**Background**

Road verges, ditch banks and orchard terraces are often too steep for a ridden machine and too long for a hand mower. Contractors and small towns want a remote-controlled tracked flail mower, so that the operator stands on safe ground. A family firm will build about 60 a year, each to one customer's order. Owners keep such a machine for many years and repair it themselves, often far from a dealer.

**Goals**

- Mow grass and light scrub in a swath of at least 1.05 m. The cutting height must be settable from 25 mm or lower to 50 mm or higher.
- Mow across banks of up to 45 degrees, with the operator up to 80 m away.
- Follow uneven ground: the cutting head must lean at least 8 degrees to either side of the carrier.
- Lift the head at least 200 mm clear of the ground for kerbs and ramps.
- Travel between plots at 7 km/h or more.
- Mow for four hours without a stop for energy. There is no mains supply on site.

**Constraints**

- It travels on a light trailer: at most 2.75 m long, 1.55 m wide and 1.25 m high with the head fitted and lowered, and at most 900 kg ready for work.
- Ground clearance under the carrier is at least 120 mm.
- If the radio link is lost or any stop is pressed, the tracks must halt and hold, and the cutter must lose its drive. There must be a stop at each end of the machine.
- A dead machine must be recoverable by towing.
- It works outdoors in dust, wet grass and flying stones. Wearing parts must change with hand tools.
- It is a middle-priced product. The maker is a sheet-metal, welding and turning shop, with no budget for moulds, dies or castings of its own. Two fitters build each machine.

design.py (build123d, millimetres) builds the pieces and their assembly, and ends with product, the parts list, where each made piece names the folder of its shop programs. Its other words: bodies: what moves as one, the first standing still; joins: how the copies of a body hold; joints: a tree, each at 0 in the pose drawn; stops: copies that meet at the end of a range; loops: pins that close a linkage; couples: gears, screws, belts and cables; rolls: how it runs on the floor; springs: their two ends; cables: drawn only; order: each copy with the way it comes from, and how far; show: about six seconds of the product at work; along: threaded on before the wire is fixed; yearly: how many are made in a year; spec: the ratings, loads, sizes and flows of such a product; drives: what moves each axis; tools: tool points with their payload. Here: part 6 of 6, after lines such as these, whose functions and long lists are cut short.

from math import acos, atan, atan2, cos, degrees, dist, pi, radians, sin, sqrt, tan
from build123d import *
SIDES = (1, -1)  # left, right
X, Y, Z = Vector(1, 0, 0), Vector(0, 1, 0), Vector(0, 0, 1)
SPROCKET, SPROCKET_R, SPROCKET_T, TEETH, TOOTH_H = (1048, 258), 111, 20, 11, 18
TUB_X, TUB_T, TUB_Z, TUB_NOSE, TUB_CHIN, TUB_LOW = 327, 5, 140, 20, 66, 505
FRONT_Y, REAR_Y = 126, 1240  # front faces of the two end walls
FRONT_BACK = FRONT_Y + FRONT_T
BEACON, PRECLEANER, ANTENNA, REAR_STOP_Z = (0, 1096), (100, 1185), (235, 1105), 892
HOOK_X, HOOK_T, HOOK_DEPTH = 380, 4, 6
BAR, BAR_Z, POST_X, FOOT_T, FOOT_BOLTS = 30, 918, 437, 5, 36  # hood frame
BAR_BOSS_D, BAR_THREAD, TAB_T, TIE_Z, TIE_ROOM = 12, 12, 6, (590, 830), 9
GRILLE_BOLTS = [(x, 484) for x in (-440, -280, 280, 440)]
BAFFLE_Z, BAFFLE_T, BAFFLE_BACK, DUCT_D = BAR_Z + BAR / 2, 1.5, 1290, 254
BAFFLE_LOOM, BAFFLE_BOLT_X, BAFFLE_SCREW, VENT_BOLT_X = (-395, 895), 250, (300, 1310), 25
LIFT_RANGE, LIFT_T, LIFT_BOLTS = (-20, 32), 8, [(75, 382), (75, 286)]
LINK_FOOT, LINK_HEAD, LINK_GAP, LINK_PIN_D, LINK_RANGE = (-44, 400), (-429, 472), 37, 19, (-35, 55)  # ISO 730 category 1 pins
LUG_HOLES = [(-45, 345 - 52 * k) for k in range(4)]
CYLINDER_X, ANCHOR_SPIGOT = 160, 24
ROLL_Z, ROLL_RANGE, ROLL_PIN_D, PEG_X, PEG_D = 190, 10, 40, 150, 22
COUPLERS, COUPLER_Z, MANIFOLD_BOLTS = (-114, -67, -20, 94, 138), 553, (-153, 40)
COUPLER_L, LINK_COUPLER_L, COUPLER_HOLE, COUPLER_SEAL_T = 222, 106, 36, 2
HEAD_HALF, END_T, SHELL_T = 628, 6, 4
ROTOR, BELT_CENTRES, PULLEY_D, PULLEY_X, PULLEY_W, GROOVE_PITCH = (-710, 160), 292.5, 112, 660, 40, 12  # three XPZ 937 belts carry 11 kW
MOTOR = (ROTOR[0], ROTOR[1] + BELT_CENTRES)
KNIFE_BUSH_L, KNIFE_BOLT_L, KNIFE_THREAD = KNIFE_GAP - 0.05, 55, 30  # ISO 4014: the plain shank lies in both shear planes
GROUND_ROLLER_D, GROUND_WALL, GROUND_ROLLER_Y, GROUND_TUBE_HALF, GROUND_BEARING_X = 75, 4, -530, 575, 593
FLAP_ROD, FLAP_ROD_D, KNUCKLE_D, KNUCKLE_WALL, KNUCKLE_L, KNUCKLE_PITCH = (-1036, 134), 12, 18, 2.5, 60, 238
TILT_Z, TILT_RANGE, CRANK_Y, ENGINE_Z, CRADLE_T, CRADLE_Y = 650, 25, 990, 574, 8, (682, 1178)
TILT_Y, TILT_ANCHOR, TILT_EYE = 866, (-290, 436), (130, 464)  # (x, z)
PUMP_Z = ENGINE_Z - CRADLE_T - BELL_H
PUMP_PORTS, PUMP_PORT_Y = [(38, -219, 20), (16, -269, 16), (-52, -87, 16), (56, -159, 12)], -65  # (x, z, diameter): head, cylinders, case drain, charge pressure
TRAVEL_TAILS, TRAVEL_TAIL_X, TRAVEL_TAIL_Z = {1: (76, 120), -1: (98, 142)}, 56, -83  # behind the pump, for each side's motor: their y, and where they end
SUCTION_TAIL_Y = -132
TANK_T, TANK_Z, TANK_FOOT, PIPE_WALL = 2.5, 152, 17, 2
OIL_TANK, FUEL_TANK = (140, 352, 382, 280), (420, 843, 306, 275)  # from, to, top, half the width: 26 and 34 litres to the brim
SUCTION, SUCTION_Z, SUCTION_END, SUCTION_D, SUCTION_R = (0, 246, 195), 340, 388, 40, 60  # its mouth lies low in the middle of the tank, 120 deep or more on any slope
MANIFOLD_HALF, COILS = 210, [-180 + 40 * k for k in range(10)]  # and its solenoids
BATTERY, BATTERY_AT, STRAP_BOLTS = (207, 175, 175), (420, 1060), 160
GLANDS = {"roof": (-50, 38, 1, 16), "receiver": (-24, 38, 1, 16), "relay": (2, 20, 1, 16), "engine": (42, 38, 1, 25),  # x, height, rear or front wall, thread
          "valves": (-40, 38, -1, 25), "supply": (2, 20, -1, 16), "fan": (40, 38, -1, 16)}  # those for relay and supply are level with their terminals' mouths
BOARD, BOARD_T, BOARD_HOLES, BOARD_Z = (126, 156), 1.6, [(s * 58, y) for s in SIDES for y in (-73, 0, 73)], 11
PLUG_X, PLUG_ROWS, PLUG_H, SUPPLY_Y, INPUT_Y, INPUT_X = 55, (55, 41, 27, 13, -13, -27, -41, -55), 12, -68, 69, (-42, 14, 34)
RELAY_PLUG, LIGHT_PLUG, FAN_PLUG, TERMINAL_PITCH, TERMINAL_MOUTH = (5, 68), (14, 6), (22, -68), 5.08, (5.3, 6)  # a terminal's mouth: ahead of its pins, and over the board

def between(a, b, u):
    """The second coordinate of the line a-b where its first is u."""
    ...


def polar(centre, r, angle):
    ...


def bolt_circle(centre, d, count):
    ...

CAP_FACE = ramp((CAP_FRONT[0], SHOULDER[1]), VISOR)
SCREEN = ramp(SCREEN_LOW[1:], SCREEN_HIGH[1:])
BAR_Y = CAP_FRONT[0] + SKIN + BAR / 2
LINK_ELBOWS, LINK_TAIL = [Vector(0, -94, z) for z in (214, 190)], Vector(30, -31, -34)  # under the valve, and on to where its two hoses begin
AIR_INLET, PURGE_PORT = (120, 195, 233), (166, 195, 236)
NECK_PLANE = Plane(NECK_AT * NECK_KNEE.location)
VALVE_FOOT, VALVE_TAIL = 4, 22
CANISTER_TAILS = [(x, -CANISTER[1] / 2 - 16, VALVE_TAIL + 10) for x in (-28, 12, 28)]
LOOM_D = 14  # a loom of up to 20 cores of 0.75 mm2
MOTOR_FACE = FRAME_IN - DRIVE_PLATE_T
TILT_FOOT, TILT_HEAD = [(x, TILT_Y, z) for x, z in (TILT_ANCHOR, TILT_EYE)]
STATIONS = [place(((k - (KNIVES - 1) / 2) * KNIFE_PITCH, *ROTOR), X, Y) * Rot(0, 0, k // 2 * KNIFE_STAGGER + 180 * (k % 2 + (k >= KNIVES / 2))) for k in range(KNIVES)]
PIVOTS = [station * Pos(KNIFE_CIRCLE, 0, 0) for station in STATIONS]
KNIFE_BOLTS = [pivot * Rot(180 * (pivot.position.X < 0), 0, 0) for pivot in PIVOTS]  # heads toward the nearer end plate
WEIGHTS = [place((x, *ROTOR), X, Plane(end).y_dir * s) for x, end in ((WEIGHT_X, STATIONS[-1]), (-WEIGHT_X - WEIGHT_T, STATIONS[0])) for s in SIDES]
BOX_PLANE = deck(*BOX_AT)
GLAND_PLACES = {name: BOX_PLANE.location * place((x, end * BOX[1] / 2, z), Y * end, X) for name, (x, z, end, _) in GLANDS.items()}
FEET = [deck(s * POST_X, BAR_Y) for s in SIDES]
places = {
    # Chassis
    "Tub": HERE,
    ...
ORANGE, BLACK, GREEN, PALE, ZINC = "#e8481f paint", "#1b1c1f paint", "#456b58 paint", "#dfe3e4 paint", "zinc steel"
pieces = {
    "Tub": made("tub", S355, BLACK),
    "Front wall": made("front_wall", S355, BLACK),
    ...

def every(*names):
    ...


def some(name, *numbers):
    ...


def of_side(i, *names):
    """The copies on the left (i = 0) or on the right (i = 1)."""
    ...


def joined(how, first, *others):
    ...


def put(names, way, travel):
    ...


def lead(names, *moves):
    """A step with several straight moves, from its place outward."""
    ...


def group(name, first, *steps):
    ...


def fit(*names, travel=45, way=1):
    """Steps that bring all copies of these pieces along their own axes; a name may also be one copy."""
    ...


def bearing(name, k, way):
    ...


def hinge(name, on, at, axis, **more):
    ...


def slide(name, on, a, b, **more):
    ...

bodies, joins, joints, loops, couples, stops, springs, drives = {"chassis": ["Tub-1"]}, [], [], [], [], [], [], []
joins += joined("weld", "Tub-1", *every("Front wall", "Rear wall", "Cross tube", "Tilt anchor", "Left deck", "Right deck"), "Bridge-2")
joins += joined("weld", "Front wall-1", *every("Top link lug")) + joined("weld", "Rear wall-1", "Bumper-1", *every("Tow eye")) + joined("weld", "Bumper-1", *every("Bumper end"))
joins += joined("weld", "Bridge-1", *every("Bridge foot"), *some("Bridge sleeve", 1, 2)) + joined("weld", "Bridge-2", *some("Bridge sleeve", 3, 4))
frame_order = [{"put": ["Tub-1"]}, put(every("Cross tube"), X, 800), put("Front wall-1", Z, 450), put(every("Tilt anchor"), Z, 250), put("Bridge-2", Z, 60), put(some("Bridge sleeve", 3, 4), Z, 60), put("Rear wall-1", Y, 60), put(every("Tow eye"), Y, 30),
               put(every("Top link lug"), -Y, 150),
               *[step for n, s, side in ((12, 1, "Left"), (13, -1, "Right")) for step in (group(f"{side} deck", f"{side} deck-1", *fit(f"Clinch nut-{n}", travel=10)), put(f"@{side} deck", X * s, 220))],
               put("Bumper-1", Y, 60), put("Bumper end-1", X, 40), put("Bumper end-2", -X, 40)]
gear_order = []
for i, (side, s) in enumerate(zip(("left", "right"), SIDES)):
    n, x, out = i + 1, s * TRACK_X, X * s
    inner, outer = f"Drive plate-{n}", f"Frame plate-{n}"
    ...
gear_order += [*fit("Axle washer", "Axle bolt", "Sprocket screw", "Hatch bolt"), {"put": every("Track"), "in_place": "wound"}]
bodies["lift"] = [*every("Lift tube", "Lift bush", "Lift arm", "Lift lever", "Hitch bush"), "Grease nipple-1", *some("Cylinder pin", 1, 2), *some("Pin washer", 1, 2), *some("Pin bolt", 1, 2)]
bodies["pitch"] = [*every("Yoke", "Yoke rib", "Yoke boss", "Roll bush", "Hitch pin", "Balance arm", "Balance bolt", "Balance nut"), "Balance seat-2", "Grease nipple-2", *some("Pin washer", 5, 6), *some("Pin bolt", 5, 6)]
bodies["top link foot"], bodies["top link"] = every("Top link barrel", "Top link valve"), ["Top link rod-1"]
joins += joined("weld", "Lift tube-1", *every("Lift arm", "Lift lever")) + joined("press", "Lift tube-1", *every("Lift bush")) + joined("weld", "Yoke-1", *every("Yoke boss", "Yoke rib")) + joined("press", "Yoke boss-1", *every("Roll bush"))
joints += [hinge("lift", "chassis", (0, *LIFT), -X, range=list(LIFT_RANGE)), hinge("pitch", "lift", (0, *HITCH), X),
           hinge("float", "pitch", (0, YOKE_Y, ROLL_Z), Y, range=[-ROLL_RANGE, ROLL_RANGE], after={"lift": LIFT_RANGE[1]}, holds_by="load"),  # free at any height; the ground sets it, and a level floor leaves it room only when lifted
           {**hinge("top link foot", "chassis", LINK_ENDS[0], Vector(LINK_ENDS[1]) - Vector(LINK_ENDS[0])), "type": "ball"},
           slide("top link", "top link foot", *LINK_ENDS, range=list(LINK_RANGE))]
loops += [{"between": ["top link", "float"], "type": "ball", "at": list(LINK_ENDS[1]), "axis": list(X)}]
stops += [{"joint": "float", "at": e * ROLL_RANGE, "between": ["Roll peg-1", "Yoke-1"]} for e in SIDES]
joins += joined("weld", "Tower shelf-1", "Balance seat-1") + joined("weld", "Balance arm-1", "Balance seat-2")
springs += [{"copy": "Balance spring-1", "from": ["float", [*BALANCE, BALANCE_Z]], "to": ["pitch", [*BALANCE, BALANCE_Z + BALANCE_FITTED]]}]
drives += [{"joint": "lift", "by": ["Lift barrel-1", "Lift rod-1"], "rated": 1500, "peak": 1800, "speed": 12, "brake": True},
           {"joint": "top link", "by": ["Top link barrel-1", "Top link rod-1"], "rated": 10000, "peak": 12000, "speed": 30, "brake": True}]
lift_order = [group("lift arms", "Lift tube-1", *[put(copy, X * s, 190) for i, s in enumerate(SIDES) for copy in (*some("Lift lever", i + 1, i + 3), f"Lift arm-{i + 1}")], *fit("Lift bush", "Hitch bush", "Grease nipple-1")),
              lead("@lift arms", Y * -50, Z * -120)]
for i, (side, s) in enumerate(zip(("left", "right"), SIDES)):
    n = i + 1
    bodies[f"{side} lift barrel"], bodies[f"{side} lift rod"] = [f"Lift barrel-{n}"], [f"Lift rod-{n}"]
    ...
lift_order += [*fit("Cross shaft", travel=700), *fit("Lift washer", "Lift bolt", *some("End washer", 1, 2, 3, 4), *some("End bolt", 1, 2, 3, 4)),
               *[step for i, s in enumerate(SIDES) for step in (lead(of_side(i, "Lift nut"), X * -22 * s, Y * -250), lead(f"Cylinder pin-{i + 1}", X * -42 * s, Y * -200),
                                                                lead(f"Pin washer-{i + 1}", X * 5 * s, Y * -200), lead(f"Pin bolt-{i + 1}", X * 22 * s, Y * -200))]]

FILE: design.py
# Flail head
bodies["float"] = [*every("Shell", "Left end plate", "Right end plate", "Left tower side", "Right tower side", "Tower front", "Tower back", "Tower shelf", "Roll pin", "Roll peg", "Roll washer", "Thrust pad", "Peg washer", "Peg bolt", "Balance spring",
                          "Flap lug", "Flap rod", "Flap washer", "Flap screw", "Bearing housing", "Floating housing", "Bore circlip", "Housing nut", "Slot cover", "Slot strap",
                          "Rotor bearing outer", "Shaft seal", "Bearing cap", "Housing bolt", "Belt", "Motor plate", "Rotor motor", "Motor washer", "Motor bolt", "Jack screw", "Jack nut", "Belt guard", "Guard bolt",
                          "Skid", "Skid plate", "Skid bolt", "Skid nut", "Roller stub", "Roller bearing inner"), "Balance seat-1", "End bolt-9", "Top link ball-2", "Top link pin-2", "Pin ring-2", "Pin washer-8", "Pin bolt-8"]
bodies["rotor"] = [*every("Rotor tube", "Drive stub", "Plain stub", "Knife lug", "Knife bush", "Knife bolt", "Knife nut", "Rotor bearing inner", "Balance weight", "Shaft circlip", "Bearing sleeve"), "Pulley-1", "Key-1", "End washer-5", "End bolt-5"]
bodies["head motor"] = ["Motor shaft-1", "Pulley-2", "Key-2", "End washer-6", "End bolt-6"]
bodies["ground roller"] = every("Ground roller", "Roller end", "Roller bearing outer")
bodies["flap"] = every("Flap", "Knuckle")
END_PLATES, TOWER_SIDES, HOUSINGS = every("Left end plate", "Right end plate"), every("Left tower side", "Right tower side"), every("Bearing housing", "Floating housing")
joins += joined("weld", "Shell-1", *END_PLATES, *TOWER_SIDES) + joined("weld", "Tower front-1", *TOWER_SIDES) + joined("weld", "Tower back-1", *TOWER_SIDES, *every("Roll pin", "Roll peg"))
joins += joined("weld", "Tower shelf-1", *TOWER_SIDES, "Tower back-1", "Shell-1") + joined("weld", "Shell-1", *every("Flap lug"))
joins += joined("weld", "Flap-1", *every("Knuckle")) + joined("weld", "Rotor tube-1", *every("Drive stub", "Plain stub", "Knife lug", "Balance weight"))
joins += joined("weld", "Ground roller-1", *every("Roller end"))
for n, stub, seal in ((1, "Drive stub-1", "Shaft seal-1"), (2, "Plain stub-1", "Bearing cap-1")):
    joins += joined("linked", f"Top link pin-{n}", f"Pin ring-{n}") + joined("weld", f"Slot cover-{n}", f"Slot strap-{n}")
    joins += joined("press", HOUSINGS[n - 1], seal) + joined("press", stub, f"Rotor bearing inner-{n}")
    joins += joined("weld", f"Skid plate-{n}", f"Skid-{n}", f"Roller stub-{n}") + joined("press", f"Roller end-{n}", f"Roller bearing outer-{n}")
joints += [hinge("head motor", "float", (PULLEY_X, *MOTOR), X), hinge("rotor", "float", (0, *ROTOR), X), hinge("ground roller", "float", (0, GROUND_ROLLER_Y, GROUND_ROLLER_D / 2), X),
           hinge("flap", "float", (0, *FLAP_ROD), X, slack=True)]
couples += [{"follows": "rotor", "drive": "head motor", "between": ["Pulley-1", "Pulley-2"], "belt": "Belt-1"}]
drives += [{"joint": "head motor", "by": ["Rotor motor-1", "Motor shaft-1"], "rated": 36, "peak": 42, "speed": 17100}]  # 2,850 rpm
NUT_FREE_X = HEAD_HALF - 19  # where a housing's nut has left its bolt
knife_order = []
for k, pivot in enumerate(PIVOTS):
    blades = some("Knife blade", 2 * k + 1, 2 * k + 2)
    for blade in blades:
        bodies[blade.lower()] = [blade]
        joints += [hinge(blade.lower(), "rotor", pivot.position, X, slack=True)]
    aside, outward_way = Plane(pivot).y_dir * 120, Plane(KNIFE_BOLTS[k]).z_dir
    knife_order += [group(f"knife {k + 1}", f"Knife bush-{k + 1}", put(blades[0], X, 15), put(blades[1], -X, 15)), put(f"@knife {k + 1}", Plane(pivot).x_dir, 80),
                    lead(f"Knife bolt-{k + 1}", outward_way * (KNIFE_BOLT_L + 2), aside), lead(f"Knife nut-{k + 1}", outward_way * -31, aside)]
head_order = [
    group("rotor weldment", "Rotor tube-1", *fit("Drive stub", "Plain stub"), *[put(some("Knife lug", 2 * k + 1, 2 * k + 2), Plane(at).x_dir, 30) for k, at in enumerate(STATIONS)],
          *[put(copy, Plane(at).x_dir, 30) for copy, at in zip(every("Balance weight"), WEIGHTS)]),
    group("rotor", "@rotor weldment", *knife_order),
    group("flap", "Flap-1", put(every("Knuckle"), Z, 20)),
    group("tower back", "Tower back-1", *fit("Roll pin", travel=100), *fit("Roll peg")),
    *[group(f"housing {n}", HOUSINGS[n - 1], bearing("Rotor bearing", n, -X * s), *fit(f"Bore circlip-{n}")) for n, s in zip((1, 2), SIDES)],
    *[group(f"skid {n}", f"Skid plate-{n}", put(f"Skid-{n}", -Z, 20), *fit(f"Roller stub-{n}")) for n in (1, 2)],
    *[group(f"slot cover {n}", f"Slot cover-{n}", put(f"Slot strap-{n}", -X * s, 20)) for n, s in zip((1, 2), SIDES)],
    group("roller", "Ground roller-1", *fit("Roller end"), bearing("Roller bearing", 1, X), bearing("Roller bearing", 2, -X), put("@skid 1", X, 40), put("@skid 2", -X, 40)),
    group("motor", "Motor plate-1", put(["Rotor motor-1", "Motor shaft-1"], -X, 100), *fit("Jack nut", "Jack screw", travel=55)),
    group("yoke", "Yoke-1", put(every("Yoke rib"), Y, 260), *fit("Yoke boss", travel=80), *fit("Roll bush", "Grease nipple-2")),
    group("balance arm", "Balance arm-1", *fit("Balance seat-2", way=-1)),
    group("head", "Shell-1", put(END_PLATES[0], X, 30), put(END_PLATES[1], -X, 30), put(TOWER_SIDES, Z, 60), put("Tower front-1", Z, 170), put("@tower back", Y, 60), lead("Tower shelf-1", Z * 15, Y * 150), *fit("Balance seat-1"),
          put(every("Flap lug"), -Z, 50), put("@flap", -Y - Z, 50), *fit("Flap rod", travel=1300), *fit("Flap washer", "Flap screw"),
          put("@rotor", -Z, 300), put("@housing 1", X, 110), put("@housing 2", -X, 50), put("@slot cover 1", -Z, 130), put("@slot cover 2", -Z, 130),
          *fit("Shaft circlip", "Bearing sleeve", "Shaft seal", "Bearing cap", "Housing bolt", travel=80),
          *[lead(f"Housing nut-{k + 1}", Plane(at).z_dir * (abs(at.position.X) - NUT_FREE_X), Y * (130 if at.position.Y > ROTOR[0] else -130), Z * -250) for k, at in enumerate(places["Housing nut"])], put("@motor", -X, 90), *fit("Motor washer", "Motor bolt"), put(every("Key"), Y, 20), *fit("Pulley"),
          *fit(*some("End washer", 5, 6), *some("End bolt", 5, 6)), {"put": every("Belt"), "in_place": "wound"},  # laid in with the motor slid down
          put("Belt guard-1", X, 100), *fit("Guard bolt"), put("@roller", -Z, 110), *fit("Skid bolt", "Skid nut"),
          put(every("Thrust pad"), Y, 30), put("@yoke", Y, 100), *fit("Roll washer", "End bolt-9", "Peg washer", "Peg bolt"),
          *fit("Balance spring"), put("@balance arm", Z, 60), *fit("Balance bolt"), lead(every("Balance nut"), Z * -20, Y * 200)),
    put("@head", -Y, 150), *fit("Hitch pin"), put(every("Top link barrel", "Top link valve", "Top link rod", "Top link ball"), Z, 300), *fit("Top link pin", travel=100),
    *fit(*some("Pin washer", 5, 6, 7, 8), *some("Pin bolt", 5, 6, 7, 8), travel=25), {"put": every("Pin ring"), "in_place": "opened"}, *fit("Coupler seal", "Coupler", "Link coupler")]

# Engine bay
bodies["engine tilt"] = [*every("Cradle", "Trunnion", "Cradle lever", "Pillow insert", "Insert screw", "Engine", "Engine bolt", "Bell housing", "Bell screw", "Pump", "Pump screw", "Silencer", "Silencer bolt", "Exhaust screw",
                                "Heat shield", "Shield bolt", "Sensor screw", "Cowl tray", "Cowl wing", "Cowl screw"), "Inclinometer-1",
                         "Cylinder pin-4", "Pin washer-4", "Pin bolt-4"]
bodies["crank"] = every("Crankshaft", "Coupling", "Coupling screw", "Pump shaft")
bodies["tilt barrel"], bodies["tilt rod"] = ["Tilt barrel-1"], ["Tilt rod-1"]
joins += joined("weld", "Cradle-1", *every("Trunnion", "Cradle lever")) + joined("press", "Cooler bridge-1", *some("Clinch nut", 18, 19, 20, 21)) + joined("weld", "Cooler bridge-1", *every("Panel stay"))
joins += joined("press", "Cooler shroud-1", "Shroud seal-1")
joins += joined("weld", "Oil saddle-1", "Oil trough-1", "Oil back-1", "Oil dome-1", *some("Tank boss", 1, 2, 3, 4, 5)) + joined("weld", "Dome lid-1", "Oil dome-1", "Tank boss-6")
joins += joined("weld", "Fuel saddle-1", "Fuel trough-1", "Fuel back-1", *some("Tank boss", 7, 8, 9), "Filler stub-1")
joins += joined("weld", "Oil trough-1", "Oil baffle-1", "Drain boss-1") + joined("weld", "Oil back-1", "Suction pipe-1") + joined("weld", "Fuel trough-1", "Drain boss-2")
joints += [hinge("engine tilt", "chassis", (0, CRANK_Y, TILT_Z), Y, range=[-TILT_RANGE, TILT_RANGE]), hinge("crank", "engine tilt", (0, CRANK_Y, ENGINE_Z), Z),
           hinge("tilt barrel", "chassis", TILT_FOOT, Y), slide("tilt rod", "tilt barrel", TILT_FOOT, TILT_HEAD)]
loops += [{"between": ["tilt rod", "engine tilt"], "at": list(TILT_HEAD), "axis": list(Y)}]
drives += [{"joint": "engine tilt", "by": ["Tilt barrel-1", "Tilt rod-1"], "rated": 700, "peak": 1000, "speed": 8, "brake": True},  # a load check
           {"joint": "crank", "by": ["Engine-1", "Crankshaft-1"], "rated": 55, "peak": 60, "speed": 21600}]
bay_order = [
    group("oil back", "Oil back-1", put("Suction pipe-1", -Y, 60)),
    group("oil tank", "Oil trough-1", put("Oil baffle-1", Z, 30), put("Oil saddle-1", Z, 240), put("@oil back", Y, 140), *fit("Oil dome"), *fit("Dome lid"), *fit(*some("Tank boss", 1, 2, 3, 4, 5, 6), "Drain boss-1")), put("@oil tank", Z, 450),
    group("fuel tank", "Fuel trough-1", put("Fuel saddle-1", Z, 250), put("Fuel back-1", Y, 20), *fit(*some("Tank boss", 7, 8, 9), "Drain boss-2", "Filler stub")),
    put("@fuel tank", Z, 450), *fit("Tank bolt", "Tank nut", "Drain plug"),
    *fit("Return filter", "Oil breather", "Oil filler plug", "Drain pipe", "Fuel pickup", "Vent pipe", travel=260),
    group("filler hose", "Filler hose-1", *fit("Filler clip-1", travel=30, way=-1), *fit("Filler clip-2", travel=30)), put("@filler hose", Z, 300),
    put("Manifold-1", Z, 90), *fit("Manifold bolt"), group("front bridge", "Bridge-1", put(some("Bridge sleeve", 1, 2), Z, 60), put("Bridge foot-1", X, 20), put("Bridge foot-2", -X, 20), *fit(*some("Pillow bolt", 1, 2), travel=95)),
    put("@front bridge", Z, 80), *fit("Bridge bolt"), *[lead(of_side(i, "Bridge nut"), X * -20 * s, Y * -90, Z * 200) for i, s in enumerate(SIDES)],
    lead(some("Pillow bolt", 3, 4), Z * -95, Y * -150, Z * 500),
    group("cooler bridge", "Cooler bridge-1", *fit("Panel stay"), *fit(*some("Clinch nut", 18, 19, 20, 21), travel=10)), put("@cooler bridge", Z, 150), *fit("Cooler bridge bolt"), *[lead(of_side(i, "Cooler bridge nut"), X * -200 * s, Y * 400, Z * 400) for i, s in enumerate(SIDES)], *fit("Oil cooler", "Cooler screw", "Cooler shroud", "Shroud screw", "Shroud seal"),
    group("power unit", "Cradle-1", *fit("Trunnion"), put(every("Cradle lever"), -Z, 30), put("Inclinometer-1", Z, 30), *fit("Sensor screw"),
          put(["Engine-1", "Crankshaft-1"], Z, 200), *fit("Engine bolt"), put("Silencer-1", Y, 420), *fit("Exhaust screw", "Silencer bolt", travel=22),
          put("Coupling-1", -Z, 80), *fit("Coupling screw", travel=18), put("Bell housing-1", -Z, 140), *fit("Bell screw"),
          put(["Tilt barrel-1", "Tilt rod-1"], -Z, 300), *fit("Cylinder pin-4", travel=40), *fit("Pin washer-4", "Pin bolt-4", travel=22),
          put("Heat shield-1", -Z, 50), *fit("Shield bolt"), put(["Pump-1", "Pump shaft-1"], -Z, 60), *fit("Pump screw"), put(["Pillow block-1", "Pillow insert-1"], -Y, 50), put(["Pillow block-2", "Pillow insert-2"], Y, 50), *fit("Insert screw"),
          group("cowl", "Cowl tray-1", put(every("Cowl wing"), Z, 80)), put("@cowl", Z, 120), *fit("Cowl screw")),
    put("@power unit", Z, 700), *[step for name in ("Pillow washer", "Pillow nut") for step in (lead(some(name, 1, 2), Z * 400), lead(some(name, 3, 4), Z * 30, Y * 100))],
    lead("Cylinder pin-3", Y * -80, Z * 600), *[lead(copy, Y * 130, Z * 600) for copy in ("Pin washer-3", "Pin bolt-3")],
    *fit("Grommet", travel=20), *fit("Control box", "Receiver", "Safety relay", "Inclinometer-2", "Isolator", "Main fuse", "Charge fuse", "Battery", travel=60), *fit("Vent outlet", travel=40), *fit("Vent nut"), *fit("Battery strap", travel=200), *fit("Unit screw", "Strap bolt", "Gland", "Loom gland"),
    *[lead(copy, FEET[0].z_dir * -40, X * (280 if at.position.X > 0 else -280)) for name in ("Unit nut", "Strap nut") for copy, at in zip(every(name), places[name])],
    *fit("Controller board", "Board screw", "Control box lid", "Lid screw", travel=60)]

# Hood and panels
FRONT_PANELS, REAR_PANELS, HALVES = every("Left front panel", "Right front panel"), every("Left rear panel", "Right rear panel"), every("Left bonnet half", "Right bonnet half")
joins += joined("weld", "Hood bar-1", *every("Hood post", "Bar boss")) + joined("weld", "Grille frame-1", *every("Louvre", "Short louvre")) + joined("weld", "Cap-1", "Cap face-1") + joined("weld", "Rear hood-1", "Hood tail-1") + joined("press", "Intake tray-1", *some("Clinch nut", 9, 10, 11, 24, 25))
joins += joined("press", "Grille frame-1", *some("Clinch nut", 16, 17, 22, 23)) + joined("tie", "Hood post-2", *some("Cable tie", 1, 2)) + joined("tie", "Hood post-1", "Cable tie-3")
joins += joined("weld", "Air baffle-1", *every("Well end", "Well side")) + joined("weld", "Cowl tray-1", *every("Cowl wing"))  # stitch welded, TIG
joins += [join for n in (1, 2) for join in joined("weld", f"Well wing-{n}", f"Well side-{n}", *every("Well end"))] + joined("weld", "Filler neck-1", "Tank boss-10", "Neck bracket-1")
joins += joined("press", "Filler hose-1", "Filler stub-1", "Filler neck-1") + joined("clamp", "Filler hose-1", *every("Filler clip")) + joined("press", "Tank boss-10", "Drip ring-1")
hood_order = [group("hood frame", "Hood bar-1", *fit("Bar boss"), put(every("Hood post"), -Z, 30), put(every("Post foot"), -Z, 30), put("Panel tab-1", X, 30), put("Panel tab-2", -X, 30)), put("@hood frame", Z, 500), *fit("Foot bolt"),
              *[lead(of_side(i, "Foot nut"), FEET[i].z_dir * -34, X * 200 * s) for i, s in enumerate(SIDES)],
              group("grille", "Grille frame-1", *[put(copy, Y, 150) for copy in every("Louvre", "Short louvre")], *fit(*some("Clinch nut", 16, 17, 22, 23), travel=10)), put("@grille", Y, 170), *fit("Grille bolt"),
              *[lead(f"Grille nut-{k + 1}", Y * -20, X * x / 2) if abs(x) > TUB_X else lead(f"Grille nut-{k + 1}", Y * -70, Z * 600) for k, (x, _) in enumerate(GRILLE_BOLTS)],
              group("filler neck", "Filler neck-1", put("Neck bracket-1", NECK_PLANE.z_dir, 150), *fit("Tank boss-10")), put("@filler neck", NECK_PLANE.z_dir, 360), *fit("Neck bolt", travel=50), lead(every("Neck nut"), Y * -14, X * 70),
              {"put": every("Cable tie"), "in_place": "tied"},
              group("baffle", "Air baffle-1", put(every("Well end"), -Z, 30), put(every("Well side"), -Z, 110), put(every("Well wing"), -Z, 110), *fit("Baffle grommet", "Canister", "Canister screw", travel=20),
                    lead(every("Canister nut"), Z * -14, X * 100)),
              put("@baffle", Z, 170), *fit("Vent valve", "Baffle bolt", "Baffle screw", travel=50), lead(every("Baffle nut"), Z * -16, Y * -150)]

for i, (side, s) in enumerate(zip(("left", "right"), SIDES)):
    n = i + 1
    front_nuts, rear_nuts = some("Clinch nut", 2 * i + 1, 2 * i + 2, 2 * i + 26, 2 * i + 27), some("Clinch nut", 2 * i + 5, 2 * i + 6)
    joins += joined("weld", f"Hood post-{n}", f"Post foot-{n}", f"Panel tab-{n}") + joined("press", f"Panel angle-{n}", *front_nuts) + joined("press", REAR_PANELS[i], *rear_nuts)
    joins += joined("press", f"{side.title()} deck-1", f"Clinch nut-{n + 11}") + joined("press", f"Hood bracket-{n}", f"Clinch nut-{n + 13}")
    joins += joined("glue", f"Lamp-{n}", f"Lamp lens-{n}")  # sealed by the lamp's maker
    joins += joined("weld", REAR_PANELS[i], f"Hood bracket-{n}") + joined("weld", HALVES[i], "Bonnet sill-1", "Bonnet crown-1", "Intake tray-1", f"Bonnet hook-{n}")
    hood_order += [group(f"{side} panel angle", f"Panel angle-{n}", *fit(*front_nuts, travel=10)), put(f"@{side} panel angle", X * s, 130), put(FRONT_PANELS[i], X * s, 130),
                   group(f"{side} rear panel", REAR_PANELS[i], put(f"Hood bracket-{n}", Z, 20), *fit(*rear_nuts, f"Clinch nut-{n + 13}", travel=10)), put(f"@{side} rear panel", X * s, 90)]
hood_order += [
    *fit("Panel nose screw", "Panel edge screw", "Panel tail screw", "Panel top screw", "Panel sill screw", "Panel stay screw", "Drip ring", "Fuel cap"),
    group("cap", "Cap-1", put("Cap face-1", -Y - Z, 100), *[put([f"Lamp-{n}", f"Lamp lens-{n}"], CAP_FACE.z_dir, 30) for n in (1, 2)], lead(every("Lamp screw"), CAP_FACE.z_dir * -12, Y * 50, Z * -300)), put("@cap", Z, 150), *fit("Apron screw"),
    group("rear hood", "Rear hood-1", put("Hood tail-1", Y, 90), put(every("Beacon", "Beacon lens", "Beacon lid"), Z, 30), *fit("Antenna", "Precleaner", "Roof nut", "Precleaner screw"), *fit("Stop button-2", travel=50), *fit("Button nut-2", way=-1)),
    put("@rear hood", Y + Z, 350), *fit("Tail screw", "Flank screw"),
    group("intake", "Intake tray-1", *fit(*some("Clinch nut", 9, 10, 11, 24, 25), travel=10)),
    group("bonnet", HALVES[0], put("Bonnet sill-1", -X, 30), put("Bonnet crown-1", -X, 30), put(HALVES[1], -X, 30), put(every("Bonnet hook"), -Z, 30), put("@intake", -SCREEN.z_dir, 60), *fit("Stop button-1", travel=50), *fit("Button nut-1", way=-1),
          *fit("Screen", travel=60), *fit("Screen screw", "Screen knob")),
    lead("@bonnet", Z * (HOOK_DEPTH + 0.5), Y * -12, (Z - Y) * 400), *fit("Nose screw")]


def cable(d, *way, finish="black rubber"):
    """Through these points; a body's name holds for the points after it. The first and the last entry are the directions at the ends."""
    body, spots = "chassis", []
    for entry in way[1:-1]:
        if isinstance(entry, str):
            body = entry
        else:
            spots.append((body, Vector(entry)))
    legs = [(b - a) / (b - a).length ** 2 for (_, a), (_, b) in zip(spots, spots[1:])]
    headings = [way[0], *[a + b for a, b in zip(legs, legs[1:])], way[-1]]
    return {"d": d, "finish": finish, "through": [[on, list(at), list(Vector(heading).normalized())] for (on, at), heading in zip(spots, headings)]}


def spot(name, k, *local):
    """A point of a copy, given in the piece's own coordinates."""
    return (places[name][k - 1] * Pos(*local)).position


def gland(name, height=32, across=(0, 0)):
    return (GLAND_PLACES[name] * Pos(*across, height)).position


def on_board(x, y, height=PLUG_H):
    return spot("Controller board", 1, x, y, BOARD_T + height)


def leads(name, *plugs):
    """Inside the control box: from these plugs to their gland, in whose bore they lie side by side."""
    tops = [on_board(*PLUGS[j]) for j in plugs]
    mouths = [gland(name, -9, q) for q in bolt_circle((0, 0), 10 * (len(plugs) > 1), len(plugs))]
    return [cable(3, UP, top, *[top + (mouth - top) * f + UP * h for f, h in ((0.2, 18), (0.6, 12))] * ((top - mouth).length > 60), mouth, ASTERN * GLANDS[name][2]) for top, mouth in zip(tops, mouths)]


def cores(name, x, y, poles):
    """From the mouths of a screw terminal, which face the gland, straight into it."""
    end = GLANDS[name][2]
    return [cable(3, ASTERN * end, on_board(x - end * k * TERMINAL_PITCH, y + end * TERMINAL_MOUTH[0], TERMINAL_MOUTH[1]), gland(name, -9, q), ASTERN * end) for k, q in enumerate(bolt_circle((0, 0), 5, poles))]


def through(name):
    return [gland(name, height) for height in (-9, 0, 25, 32)]


def shifted(way, by):
    return [entry if isinstance(entry, str) else Vector(entry) + by for entry in way]


def under_cradle(x):
    """Up the front of the pump and forward under the cradle, close to the tilt's axis."""
    return [(x, 908, 480), (x, 868, 534), (x, 800, 548), (x, 745, 544)]


def from_pump(k, lane):
    x, z, d = PUMP_PORTS[k]
    return [Z, "engine tilt", spot("Pump", 1, x, PUMP_PORT_Y, z + d / 2), ((3 * x + lane) / 4, 921, 410), *under_cradle(lane), "chassis"]


def to_manifold(x, lane):
    """From under the cradle: it sags, and passes the oil tank's dome on the left."""
    return [(lane + 15, 650, 505), (lane + 55, 530, 432), (x, 390, 412), (x, 270, 418), (x, 192, 455), (x, 170, UNDER_MANIFOLD), Z]


def travel_hose(s, y, z):
    """Leaves the pump away from its motor, turns down and runs back behind the pump; the loop rolls as the pump swings."""
    top = PUMP_Z + TRAVEL_TAIL_Z
    turn = [polar((LOOP_X, top - LOOP_R), LOOP_R, angle) for angle in (90, 45, 0, -45, -90)]
    port = SPROCKET[0] + 32
    return cable(16, X * -s, "engine tilt", (-s * TRAVEL_TAIL_X, y, top), *[(-s * x, y, h) for x, h in turn[:2]], "chassis", *[(-s * x, y, h) for x, h in turn[2:]],
                 (s * 40, y, top - 2 * LOOP_R), (s * 225, y, z - 36), (s * MOTOR_PORTS, port, z), X * s)


def to_motor(s, k):
    """The k-th of the three hoses that run between the tanks and the tub's wall to a track motor."""
    z = SPROCKET[1] + 18 * (k - 1)
    return [(s * LANE, 470, z + 70), (s * LANE, 640, z + 40), (s * LANE, 830, z + 20), (s * (LANE - 20), 960, z), (s * MOTOR_PORTS, SPROCKET[0] - 30, z), X * s]


def up_post(s, v, d, *heights):
    """Through the ties on a hood post's inner face, v behind its middle, and on through the baffle."""
    x, (hole_x, hole_y) = s * (POST_X - BAR / 2 - d / 2), BAFFLE_LOOM
    return [*[(x, BAR_Y + v, z + h) for z in heights for h in (-12, 14)], (s * (10 - hole_x), hole_y + 1.4 * v - 22, 895), (-s * hole_x, hole_y + 1.6 * v, BAFFLE_Z)]


HEAD_BUNDLE = [(-116, -197, 523), "float", (-142, -381, 447), (-58, -560, 472), (-14, -676, 437), (85, -734, 424), (185, -740, 414), (262, -716, 418)]
LINK_BUNDLE = [(116, -31, 548), (116, -105, 494), (149, -164, 382), (190, -188, 328), (162, -180, 228), (90, -165, 234), "top link foot", (58, -181, 267)]
LANE = (FUEL_TANK[3] + TANK_T + TUB_X - TUB_T) / 2
UNDER_MANIFOLD, MOTOR_PORTS = COUPLER_Z - 32, MOTOR_FACE - 78
LOOP_X, LOOP_R, SUCTION_BOW = 135, 88, 74
SUCTION_TAIL = CRANK_Y + SUCTION_TAIL_Y
PLUGS = {**dict(enumerate([(s * PLUG_X, y) for s in (-1, 1) for y in PLUG_ROWS], 1)), **{j: (x + TERMINAL_PITCH, INPUT_Y) for j, x in enumerate(INPUT_X, 19)},
         **{j: (x + TERMINAL_PITCH / 2, y) for j, (x, y) in ((22, LIGHT_PLUG), (23, FAN_PLUG))}}
AHEAD, ASTERN, UP = -BOX_PLANE.y_dir, BOX_PLANE.y_dir, BOX_PLANE.z_dir
PLUS, MINUS = [spot("Battery", 1, s * 70, -58, BATTERY[2] + 18) for s in SIDES]
FROM_TANK, TO_AIR, TO_INTAKE = [spot("Canister", 1, *tail) for tail in CANISTER_TAILS]

# Hoses. Each travel pump feeds one track motor in a closed circuit. The charge pump's pressure goes to the manifold, whose brake valve
# passes it to the brakes only while a stick is off centre; without current it drains them and they close. A second pilot hose selects the speed.
# The gear pumps feed the manifold: 43 l/min at 180 bar for the head, 10 l/min at 160 bar for the cylinders. Its flow regulators
# pass 1.6 l/min to the lift, 0.9 to the tilt and 1.4 to the top link. The oil returns through the cooler and the filter;
# the leak oil of the pump and of each motor has its own hose to the tank.
# All pumps draw through one hose of 38 bore, at 1 m/s. It runs along the tilt's axis, with a bow that straightens as the pump swings to either side:
# 498 of it lie free, its ends are 489 apart at full tilt, and it bends at 145 or more. The travel hoses are 830 long, span 535 at most, and bend at 70 or more.
# What crosses to the engine hangs free there, with slack for the whole tilt, and is clipped to the cradle or the engine beyond.
# Petrol vapour passes the valve over the baffle, in outside air, to the canister; the engine draws it from there, and the canister breathes under the left deck.
# Hoses and leads are drawn without their end fittings and clips
hoses = [
    cable(19, -Y, spot("Coupler", 1, 0, 0, COUPLER_L), *shifted(HEAD_BUNDLE, -Z * 9.5), spot("Rotor motor", 1, -62, -14, -198), X),
    cable(19, -Y, spot("Coupler", 2, 0, 0, COUPLER_L), *shifted(HEAD_BUNDLE, Z * 9.5), spot("Rotor motor", 1, 62, 0, -198), X),
    cable(14, -Y, spot("Coupler", 3, 0, 0, COUPLER_L), *shifted(HEAD_BUNDLE, (X + Y) * 9), spot("Rotor motor", 1, -18, 12, -201), X),
    *[cable(14, -Y, spot("Link coupler", 2 - k, 0, 0, LINK_COUPLER_L), *shifted(LINK_BUNDLE, X * u), spot("Top link valve", 1, *LINK_ELBOWS[k] + LINK_TAIL), Z - Y * 0.75 - X * 0.8) for k, u in enumerate((7, -7))],
    cable(42, -Y - Z / 5, *HEAD_BUNDLE, X + Y / 3, finish="black plastic"),  # spiral guards
    cable(31, -Y - Z / 4, *LINK_BUNDLE, Z - Y * 0.7 - X * 0.4, finish="black plastic"),
    *[travel_hose(s, CRANK_Y + y, SPROCKET[1] + u) for s in SIDES for y, u in zip(TRAVEL_TAILS[s], (-14, 14))],
    *[cable(8, -Z, (s * 195, y, UNDER_MANIFOLD), (s * 222, y, 472 + 6 * k), (s * 282, y + 22, 420 + 6 * k), (s * LANE, 280, 355 + 18 * k), *to_motor(s, k)) for s in SIDES for k, y in enumerate((148, 166))],  # brake, speed
    cable(10, X + Y, spot("Drain pipe", 3, 10.6, 10.6, 26), (285, 275, 412), (LANE, 360, 378), *to_motor(1, 2)),
    cable(10, Y - X, spot("Drain pipe", 1, -10.6, 10.6, 26), (-195, 350, 424), (-275, 400, 390), *to_motor(-1, 2)),
    cable(48, Y, (0, SUCTION_END, SUCTION_Z), (SUCTION_BOW, (SUCTION_END + SUCTION_TAIL) / 2, SUCTION_Z), "engine tilt", (0, SUCTION_TAIL, SUCTION_Z), Y),
    cable(19, *from_pump(0, 14), *to_manifold(111, 14)),
    cable(12, *from_pump(1, -5), *to_manifold(93, -5)),
    cable(8, *from_pump(3, 30), *to_manifold(128, 30)),
    cable(10, *from_pump(2, -19), (-12, 650, 505), (-15, 530, 425), (-100, 400, 415), spot("Drain pipe", 1, 0, 15, 26), -Y),
    cable(14, -Z, (-130, 194, UNDER_MANIFOLD), spot("Drain pipe", 2, 0, 0, 40), -Z),  # the head motor's leak oil
    cable(28, X, (MANIFOLD_HALF, 176, COUPLER_Z + 8), (286, 211, 586), (296, 276, 625), (261, 330, 647), spot("Oil cooler", 1, 154, -70, 26), -X),
    cable(28, -X, spot("Oil cooler", 1, -154, -70, 26), (-229, 351, 645), (-239, 313, 611), spot("Return filter", 1, 0, 0, 110), -Z),
    *[cable(10, -Z, (s * x, 170, UNDER_MANIFOLD), (s * (CYLINDER_X + u), 164, 440), (s * (CYLINDER_X + u), FRONT_Y, z), *slack, spot("Lift barrel", k, u / 2, -19, along), (0, -0.87, 0.5))
      for k, side, s in ((1, "left", 1), (2, "right", -1))
      for x, u, z, along, slack in ((145, -10, 405, 70, [f"{side} lift barrel"]), (170, 10, 402, 185, [(s * (CYLINDER_X + 10), 85, 320), f"{side} lift barrel"]))],
    *[cable(10, -Z, (x, 165, UNDER_MANIFOLD), (x, 190, 470), (x, 270, 452), (x - 10, 400, 450), *way, "tilt barrel", (end, TILT_Y - 20, between(TILT_ANCHOR, TILT_EYE, end)), Y)
      for x, end, way in ((-102, -235, [(-190, 550, 425), (-264, 710, 420)]), (-88, -30, [(-115, 550, 420), (-75, 720, 430)]))],
    # Fuel, tank vents and air
    cable(10, Z, spot("Fuel pickup", 1, 0, 0, 34), (172, 490, 480), (150, 525, 610), (105, 600, 715), "engine tilt", (35, 680, 778), spot("Engine", 1, 0, -235, 220), Y),
    *[cable(8, Z, spot("Vent pipe", k + 1, 0, 0, 30), *way, *up_post(s, -10, 8, TIE_Z[1]), (s * 355, 868, 966), (s * 250, 840, 960), (s * 120, BAR_Y, 957), spot("Vent valve", 1, s * 18, 0, VALVE_TAIL), X * -s)
      for k, (s, way) in enumerate([(-1, [(-250, 520, 480), (-290, 592, 590), (-365, 650, 715), (-400, 770, 775)]), (1, [(258, 780, 450), (300, 730, 520), (330, 720, 620), (395, 780, 740)])])],
    cable(8, Y, spot("Vent valve", 1, 0, 20, VALVE_TAIL + 10), (28, 890, 967), (155, 879, 967), FROM_TANK, Y),
    cable(8, -Y, TO_AIR, (265, 878, 967), (355, 888, 966), *up_post(1, 0, 8, TIE_Z[1])[::-1], (400, 825, 700), (372, 800, 570), spot("Vent outlet", 1, 0, 0, -38), -UP),
    cable(8, -Y, TO_INTAKE, (266, 885, 962), (352, 901, 965), (392, 912, BAFFLE_Z), (398, 950, 876), (380, 1081, 840), (300, 1194, 859), "engine tilt", (203, 1206, 867), spot("Engine", 1, *PURGE_PORT), -Z),
    cable(32, Z, "engine tilt", spot("Engine", 1, *AIR_INLET), "chassis", (*PRECLEANER, BAFFLE_Z), spot("Precleaner", 1, 0, 0, -18), Z),  # a concertina hose, which stretches by two fifths at full tilt
    # The top link pin's keeper chain, drawn as a cord
    cable(3, -Z - Y, spot("Pin ring", 1, 0, -15, 0), (50, -80, 372), (0, -80, 339), (-25, -68, 342), (-LINK_GAP, *LUG_HOLES[0]), Y - X, finish=ZINC),
]

# Supply: the 12 V 44 Ah battery, through the 250 A isolator. The engine's 20 A alternator charges it on the battery's side of the isolator
#   (4 mm2, 30 A charge fuse), so that opening the isolator leaves everything dead, the ignition too, and the alternator never runs without the battery.
#   Starter, 150 A: 25 mm2 from the isolator, and back from the engine's block to the battery.
#   Controller, 20 A: 4 mm2 from the isolator to the 30 A main fuse and from the battery to its minus stud, then a twin lead to J17 and its suppressor. On the board:
#   VALVES, 12 V, fuse 20 A, out and back at J18 (2.5 mm2) through both contacts of the safety relay: J1 to J8, J13 float and J14 brake, the manifold's
#     solenoids (1.2 A each, valve loom); J9 to J12 the travel pumps' solenoids (0.9 A each), J15 starter solenoid 3 A, J16 ignition and
#     fuel valve 1 A (engine loom). Without it the engine stops and can't be cranked, the pumps centre and the track brakes close.
#     Each of these is switched on its plus side, read back, and has a resettable fuse of its own (2.6 A; J15 3.3 A) that guards its cores of 0.75 mm2.
#   The safety relay has two channels, each through one contact of both stop buttons and of the receiver, which opens its own when the radio
#     is lost or its stop is pressed. It watches both channels and its contacts, and also needs the controller's enable at J18,
#     which goes when an output is live unbidden. The controller can open the relay, but never hold it shut.
#   AUX, 12 V, fuse 15 A, 1.5 mm2: J22 beacon 0.8 A and lamps 3 A (roof loom), J23 the cooler's fan 5 A, which has its own thermostat.
#   LOGIC, 12 V, fuse 1 A, and 5 V from it: J19 the receiver (its own lead; coax to the antenna), which feeds the slope sensor on the deck and passes on its reading, J20 the cradle's inclinometer,
#     J21 the governor's speed setting, from idle to 3,600 rpm, and the oil pressure switch, which stops the engine (engine loom).
# A lead to a cover has a sealed plug in line, so that the cover comes off; these plugs are not drawn
ENGINE_FORK, PUMP_FORK, UPPER_FORK, ROOF_FORK = (-185, 640, 492), (-40, 908, 470), (-70, 690, 775), (-345, 915, 978)  # where the looms branch
SOLENOIDS = (PUMP_Z - 52, PUMP_Z - 137)
looms = [
    *leads("valves", *range(1, 9), 13, 14), *leads("engine", 9, 10, 11, 12, 15, 16, 20, 21), *leads("receiver", 19), *leads("roof", 22), *leads("fan", 23),
    *cores("supply", 0, SUPPLY_Y, 2), *cores("relay", *RELAY_PLUG, 4),
    cable(10, UP, PLUS, (385, 935, 735), (440, 890, 700), (478, 862, 600), (500, 790, 500), spot("Isolator", 1, 10, 22, 20), AHEAD, finish="red rubber"),
    cable(10, ASTERN, spot("Isolator", 1, -10, 22, 20), (472, 790, 492), (465, 868, 560), (462, 901, 690), (430, 985, 745), (364, 1055, 750), (312, 1101, 702), (289, 1095, 625), "engine tilt", (252, 1049, 617), spot("Engine", 1, 203, 45, 60), -X, finish="red rubber"),
    cable(10, UP, MINUS, (316, 1136, 757), (264, 1176, 705), "engine tilt", (192, 1158, 631), spot("Engine", 1, 106, 106, 60), -X - Y),
    cable(5, X, PLUS + X * 9 - UP * 6, (440, 945, 700), (490, 922, 650), spot("Charge fuse", 1, 0, 14, 30), -UP, finish="red rubber"),
    cable(5, UP, spot("Charge fuse", 1, 0, -14, 30), (478, 905, 680), (440, 992, 752), (372, 1062, 758), (312, 1110, 704), (290, 1104, 618), "engine tilt", (250, 1062, 608), spot("Engine", 1, 202, 55, 56), -X, finish="red rubber"),
    cable(5, -Y, MINUS - Y * 9 - UP * 6, (380, 1020, 712), (392, 925, 690), (398, 890, 570), (398, 820, 490), (402, 680, 466), spot("Main fuse", 1, -10, 30, 16), AHEAD),
    cable(5, AHEAD, spot("Isolator", 1, 0, -22, 16), spot("Main fuse", 1, 10, 30, 16), AHEAD, finish="red rubber"),
    cable(9, AHEAD, spot("Main fuse", 1, 0, -30, 16), (412, 400, 434), (385, 300, 438), (TUB_X, 276, 440), (265, 320, 432), (200, 366, 398), (0, 374, 380), (-200, 368, 392), (-275, 322, 420), (-TUB_X, 276, 436),
          (-392, 305, 430), *through("supply")[::-1], ASTERN),
    cable(LOOM_D, AHEAD, *through("valves"), (-425, 295, 449), (-TUB_X, 258, 456), (-273, 246, 492), (-234, 266, 532), *[(x, FRONT_BACK + 131, COUPLER_Z) for x in (COILS[0], 0, COILS[-1])], X),
    cable(6, AHEAD, *through("fan"), (-368, 315, 452), (-TUB_X, 286, 456), (-296, 290, 500), (-296, 320, 600), (-262, 390, 680), spot("Oil cooler", 1, -124, 0, 26), X),
    cable(LOOM_D, ASTERN, *through("engine"), (-358, 697, 488), (-TUB_X + 10, 714, 494), (-248, 684, 496), ENGINE_FORK, X - Y / 2),
    cable(9, X - Y / 2, ENGINE_FORK, (-110, 595, 475), (-48, 635, 490), "engine tilt", *under_cradle(-36)[:0:-1], PUMP_FORK, -Z),
    *[cable(6, -Z, "engine tilt", PUMP_FORK, (-75, 915, z + 25), (-124, 952, z + 12), (-92, CRANK_Y, z), X) for z in SOLENOIDS],
    *[cable(6, -Z, "engine tilt", PUMP_FORK, (0, 896 - v, 392), (85, 902 - v, z - 10), (128, 952, z), (92, CRANK_Y, z), -X) for z, v in zip(SOLENOIDS, (0, 7))],
    cable(9, X - Y / 2, ENGINE_FORK, (-140, 580, 535), (-110, 550, 630), (-85, 600, 725), "engine tilt", UPPER_FORK, spot("Engine", 1, -70, -235, 220), Y),
    cable(6, Y, "engine tilt", UPPER_FORK, (-60, 725, 737), (-42, 724, 629), (23, 726, 593), spot("Inclinometer", 1, 0, 18, 12), X),
    cable(6, ASTERN, *through("receiver"), (-420, 740, 505), (-382, 830, 520), (-372, 960, 520), spot("Receiver", 1, 35, -70, 26), ASTERN),
    cable(9, ASTERN, *through("relay"), (-402, 740, 474), (-396, 830, 496), spot("Safety relay", 1, 22, -45, 26), ASTERN),
    cable(6, ASTERN, spot("Safety relay", 1, -22, 45, 26), spot("Receiver", 1, -22, -70, 26), ASTERN),
    cable(5, ASTERN, spot("Inclinometer", 2, 0, 18, 13), spot("Receiver", 1, 48, -70, 16), ASTERN),
    cable(6, AHEAD, spot("Safety relay", 1, 26, -45, 44), (-365, 841, 505), (-346, 759, 467), (-340, 641, 456), (-335, 420, 431), (-352, 308, 473), (-TUB_X, 276, 468), (-294, 275, 504), (-289, 270, 608), (-219, 277, 665),
          (-119, 285, 661), spot("Stop button", 1, -10, 0, -34), X),
    cable(6, AHEAD, spot("Safety relay", 1, 6, -45, 44), (-411, 842, 531), *up_post(-1, 6, 6, *TIE_Z), (-366, 953, 987), (-290, 1130, 977), (-171, 1270, 965), (-38, 1315, 926), spot("Stop button", 2, 0, 0, -42), Y - Z),
    cable(5, AHEAD, spot("Receiver", 1, -45, -70, 26), (-478, 980, 520), (-457, 894, 521), (-422, 848, 527), *up_post(-1, 11.5, 5, *TIE_Z), (-336, 929, 979), (-220, 1120, 980), (-1, 1155, 973), (200, 1130, 956), spot("Antenna", 1, 0, 0, -20), Z),
    cable(9, ASTERN, *through("roof"), (-463, 735, 482), (-402, 820, 512), *up_post(-1, -1.5, 9, *TIE_Z), ROOF_FORK, X),
    cable(6, X, ROOF_FORK, (-280, 880, 988), spot("Lamp", 2, 0, 0, 0), CAP_FACE.z_dir),
    cable(6, X, ROOF_FORK, (-200, 880, 992), (0, 860, 1000), (215, 850, 992), spot("Lamp", 1, 0, 0, 0), CAP_FACE.z_dir),
    cable(6, X, ROOF_FORK, (-230, 990, 965), (-150, 1110, 958), (-40, 1120, 958), spot("Beacon", 1, 0, 0, -20), Z),
]
cables = hoses + looms

product = {
    "name": "Radio-controlled tracked flail mower",
    "yearly": 60,
    "pieces": pieces,
    "bodies": bodies,
    "joins": joins,
    "joints": joints,
    "loops": loops,
    "couples": couples,
    "stops": stops,
    "springs": springs,
    "drives": drives,
    "cables": cables,
    "rolls": {"along": [0, -1, 0], "wheels": [["left sprocket", "Sprocket-1"], ["right sprocket", "Sprocket-2"]]},  # it runs on the tracks that these drive
    "tools": [{"on": "Shell-1", "at": [0, *ROTOR], "payload_kg": 0}],
    "order": frame_order + lift_order + gear_order + bay_order + head_order + hood_order,
    "show": [
        {"move": {"head motor": 1440, "crank": 1440, "roll": 700}, "seconds": 2, "steady": True},
        {"move": {"lift": LIFT_RANGE[1], "top link": LINK_RANGE[0], "engine tilt": TILT_RANGE}, "seconds": 1.2},
        {"move": {"float": ROLL_RANGE - 2, "engine tilt": -TILT_RANGE}, "seconds": 0.8},
        {"move": {"lift": 0, "top link": 0, "float": 0, "engine tilt": 0}, "seconds": 1.2},
        {"move": {"head motor": 2520, "crank": 2520, "roll": 1200}, "seconds": 1.4, "steady": True},
    ],
    "spec": {"grams": 790000, "volts": 12},
}
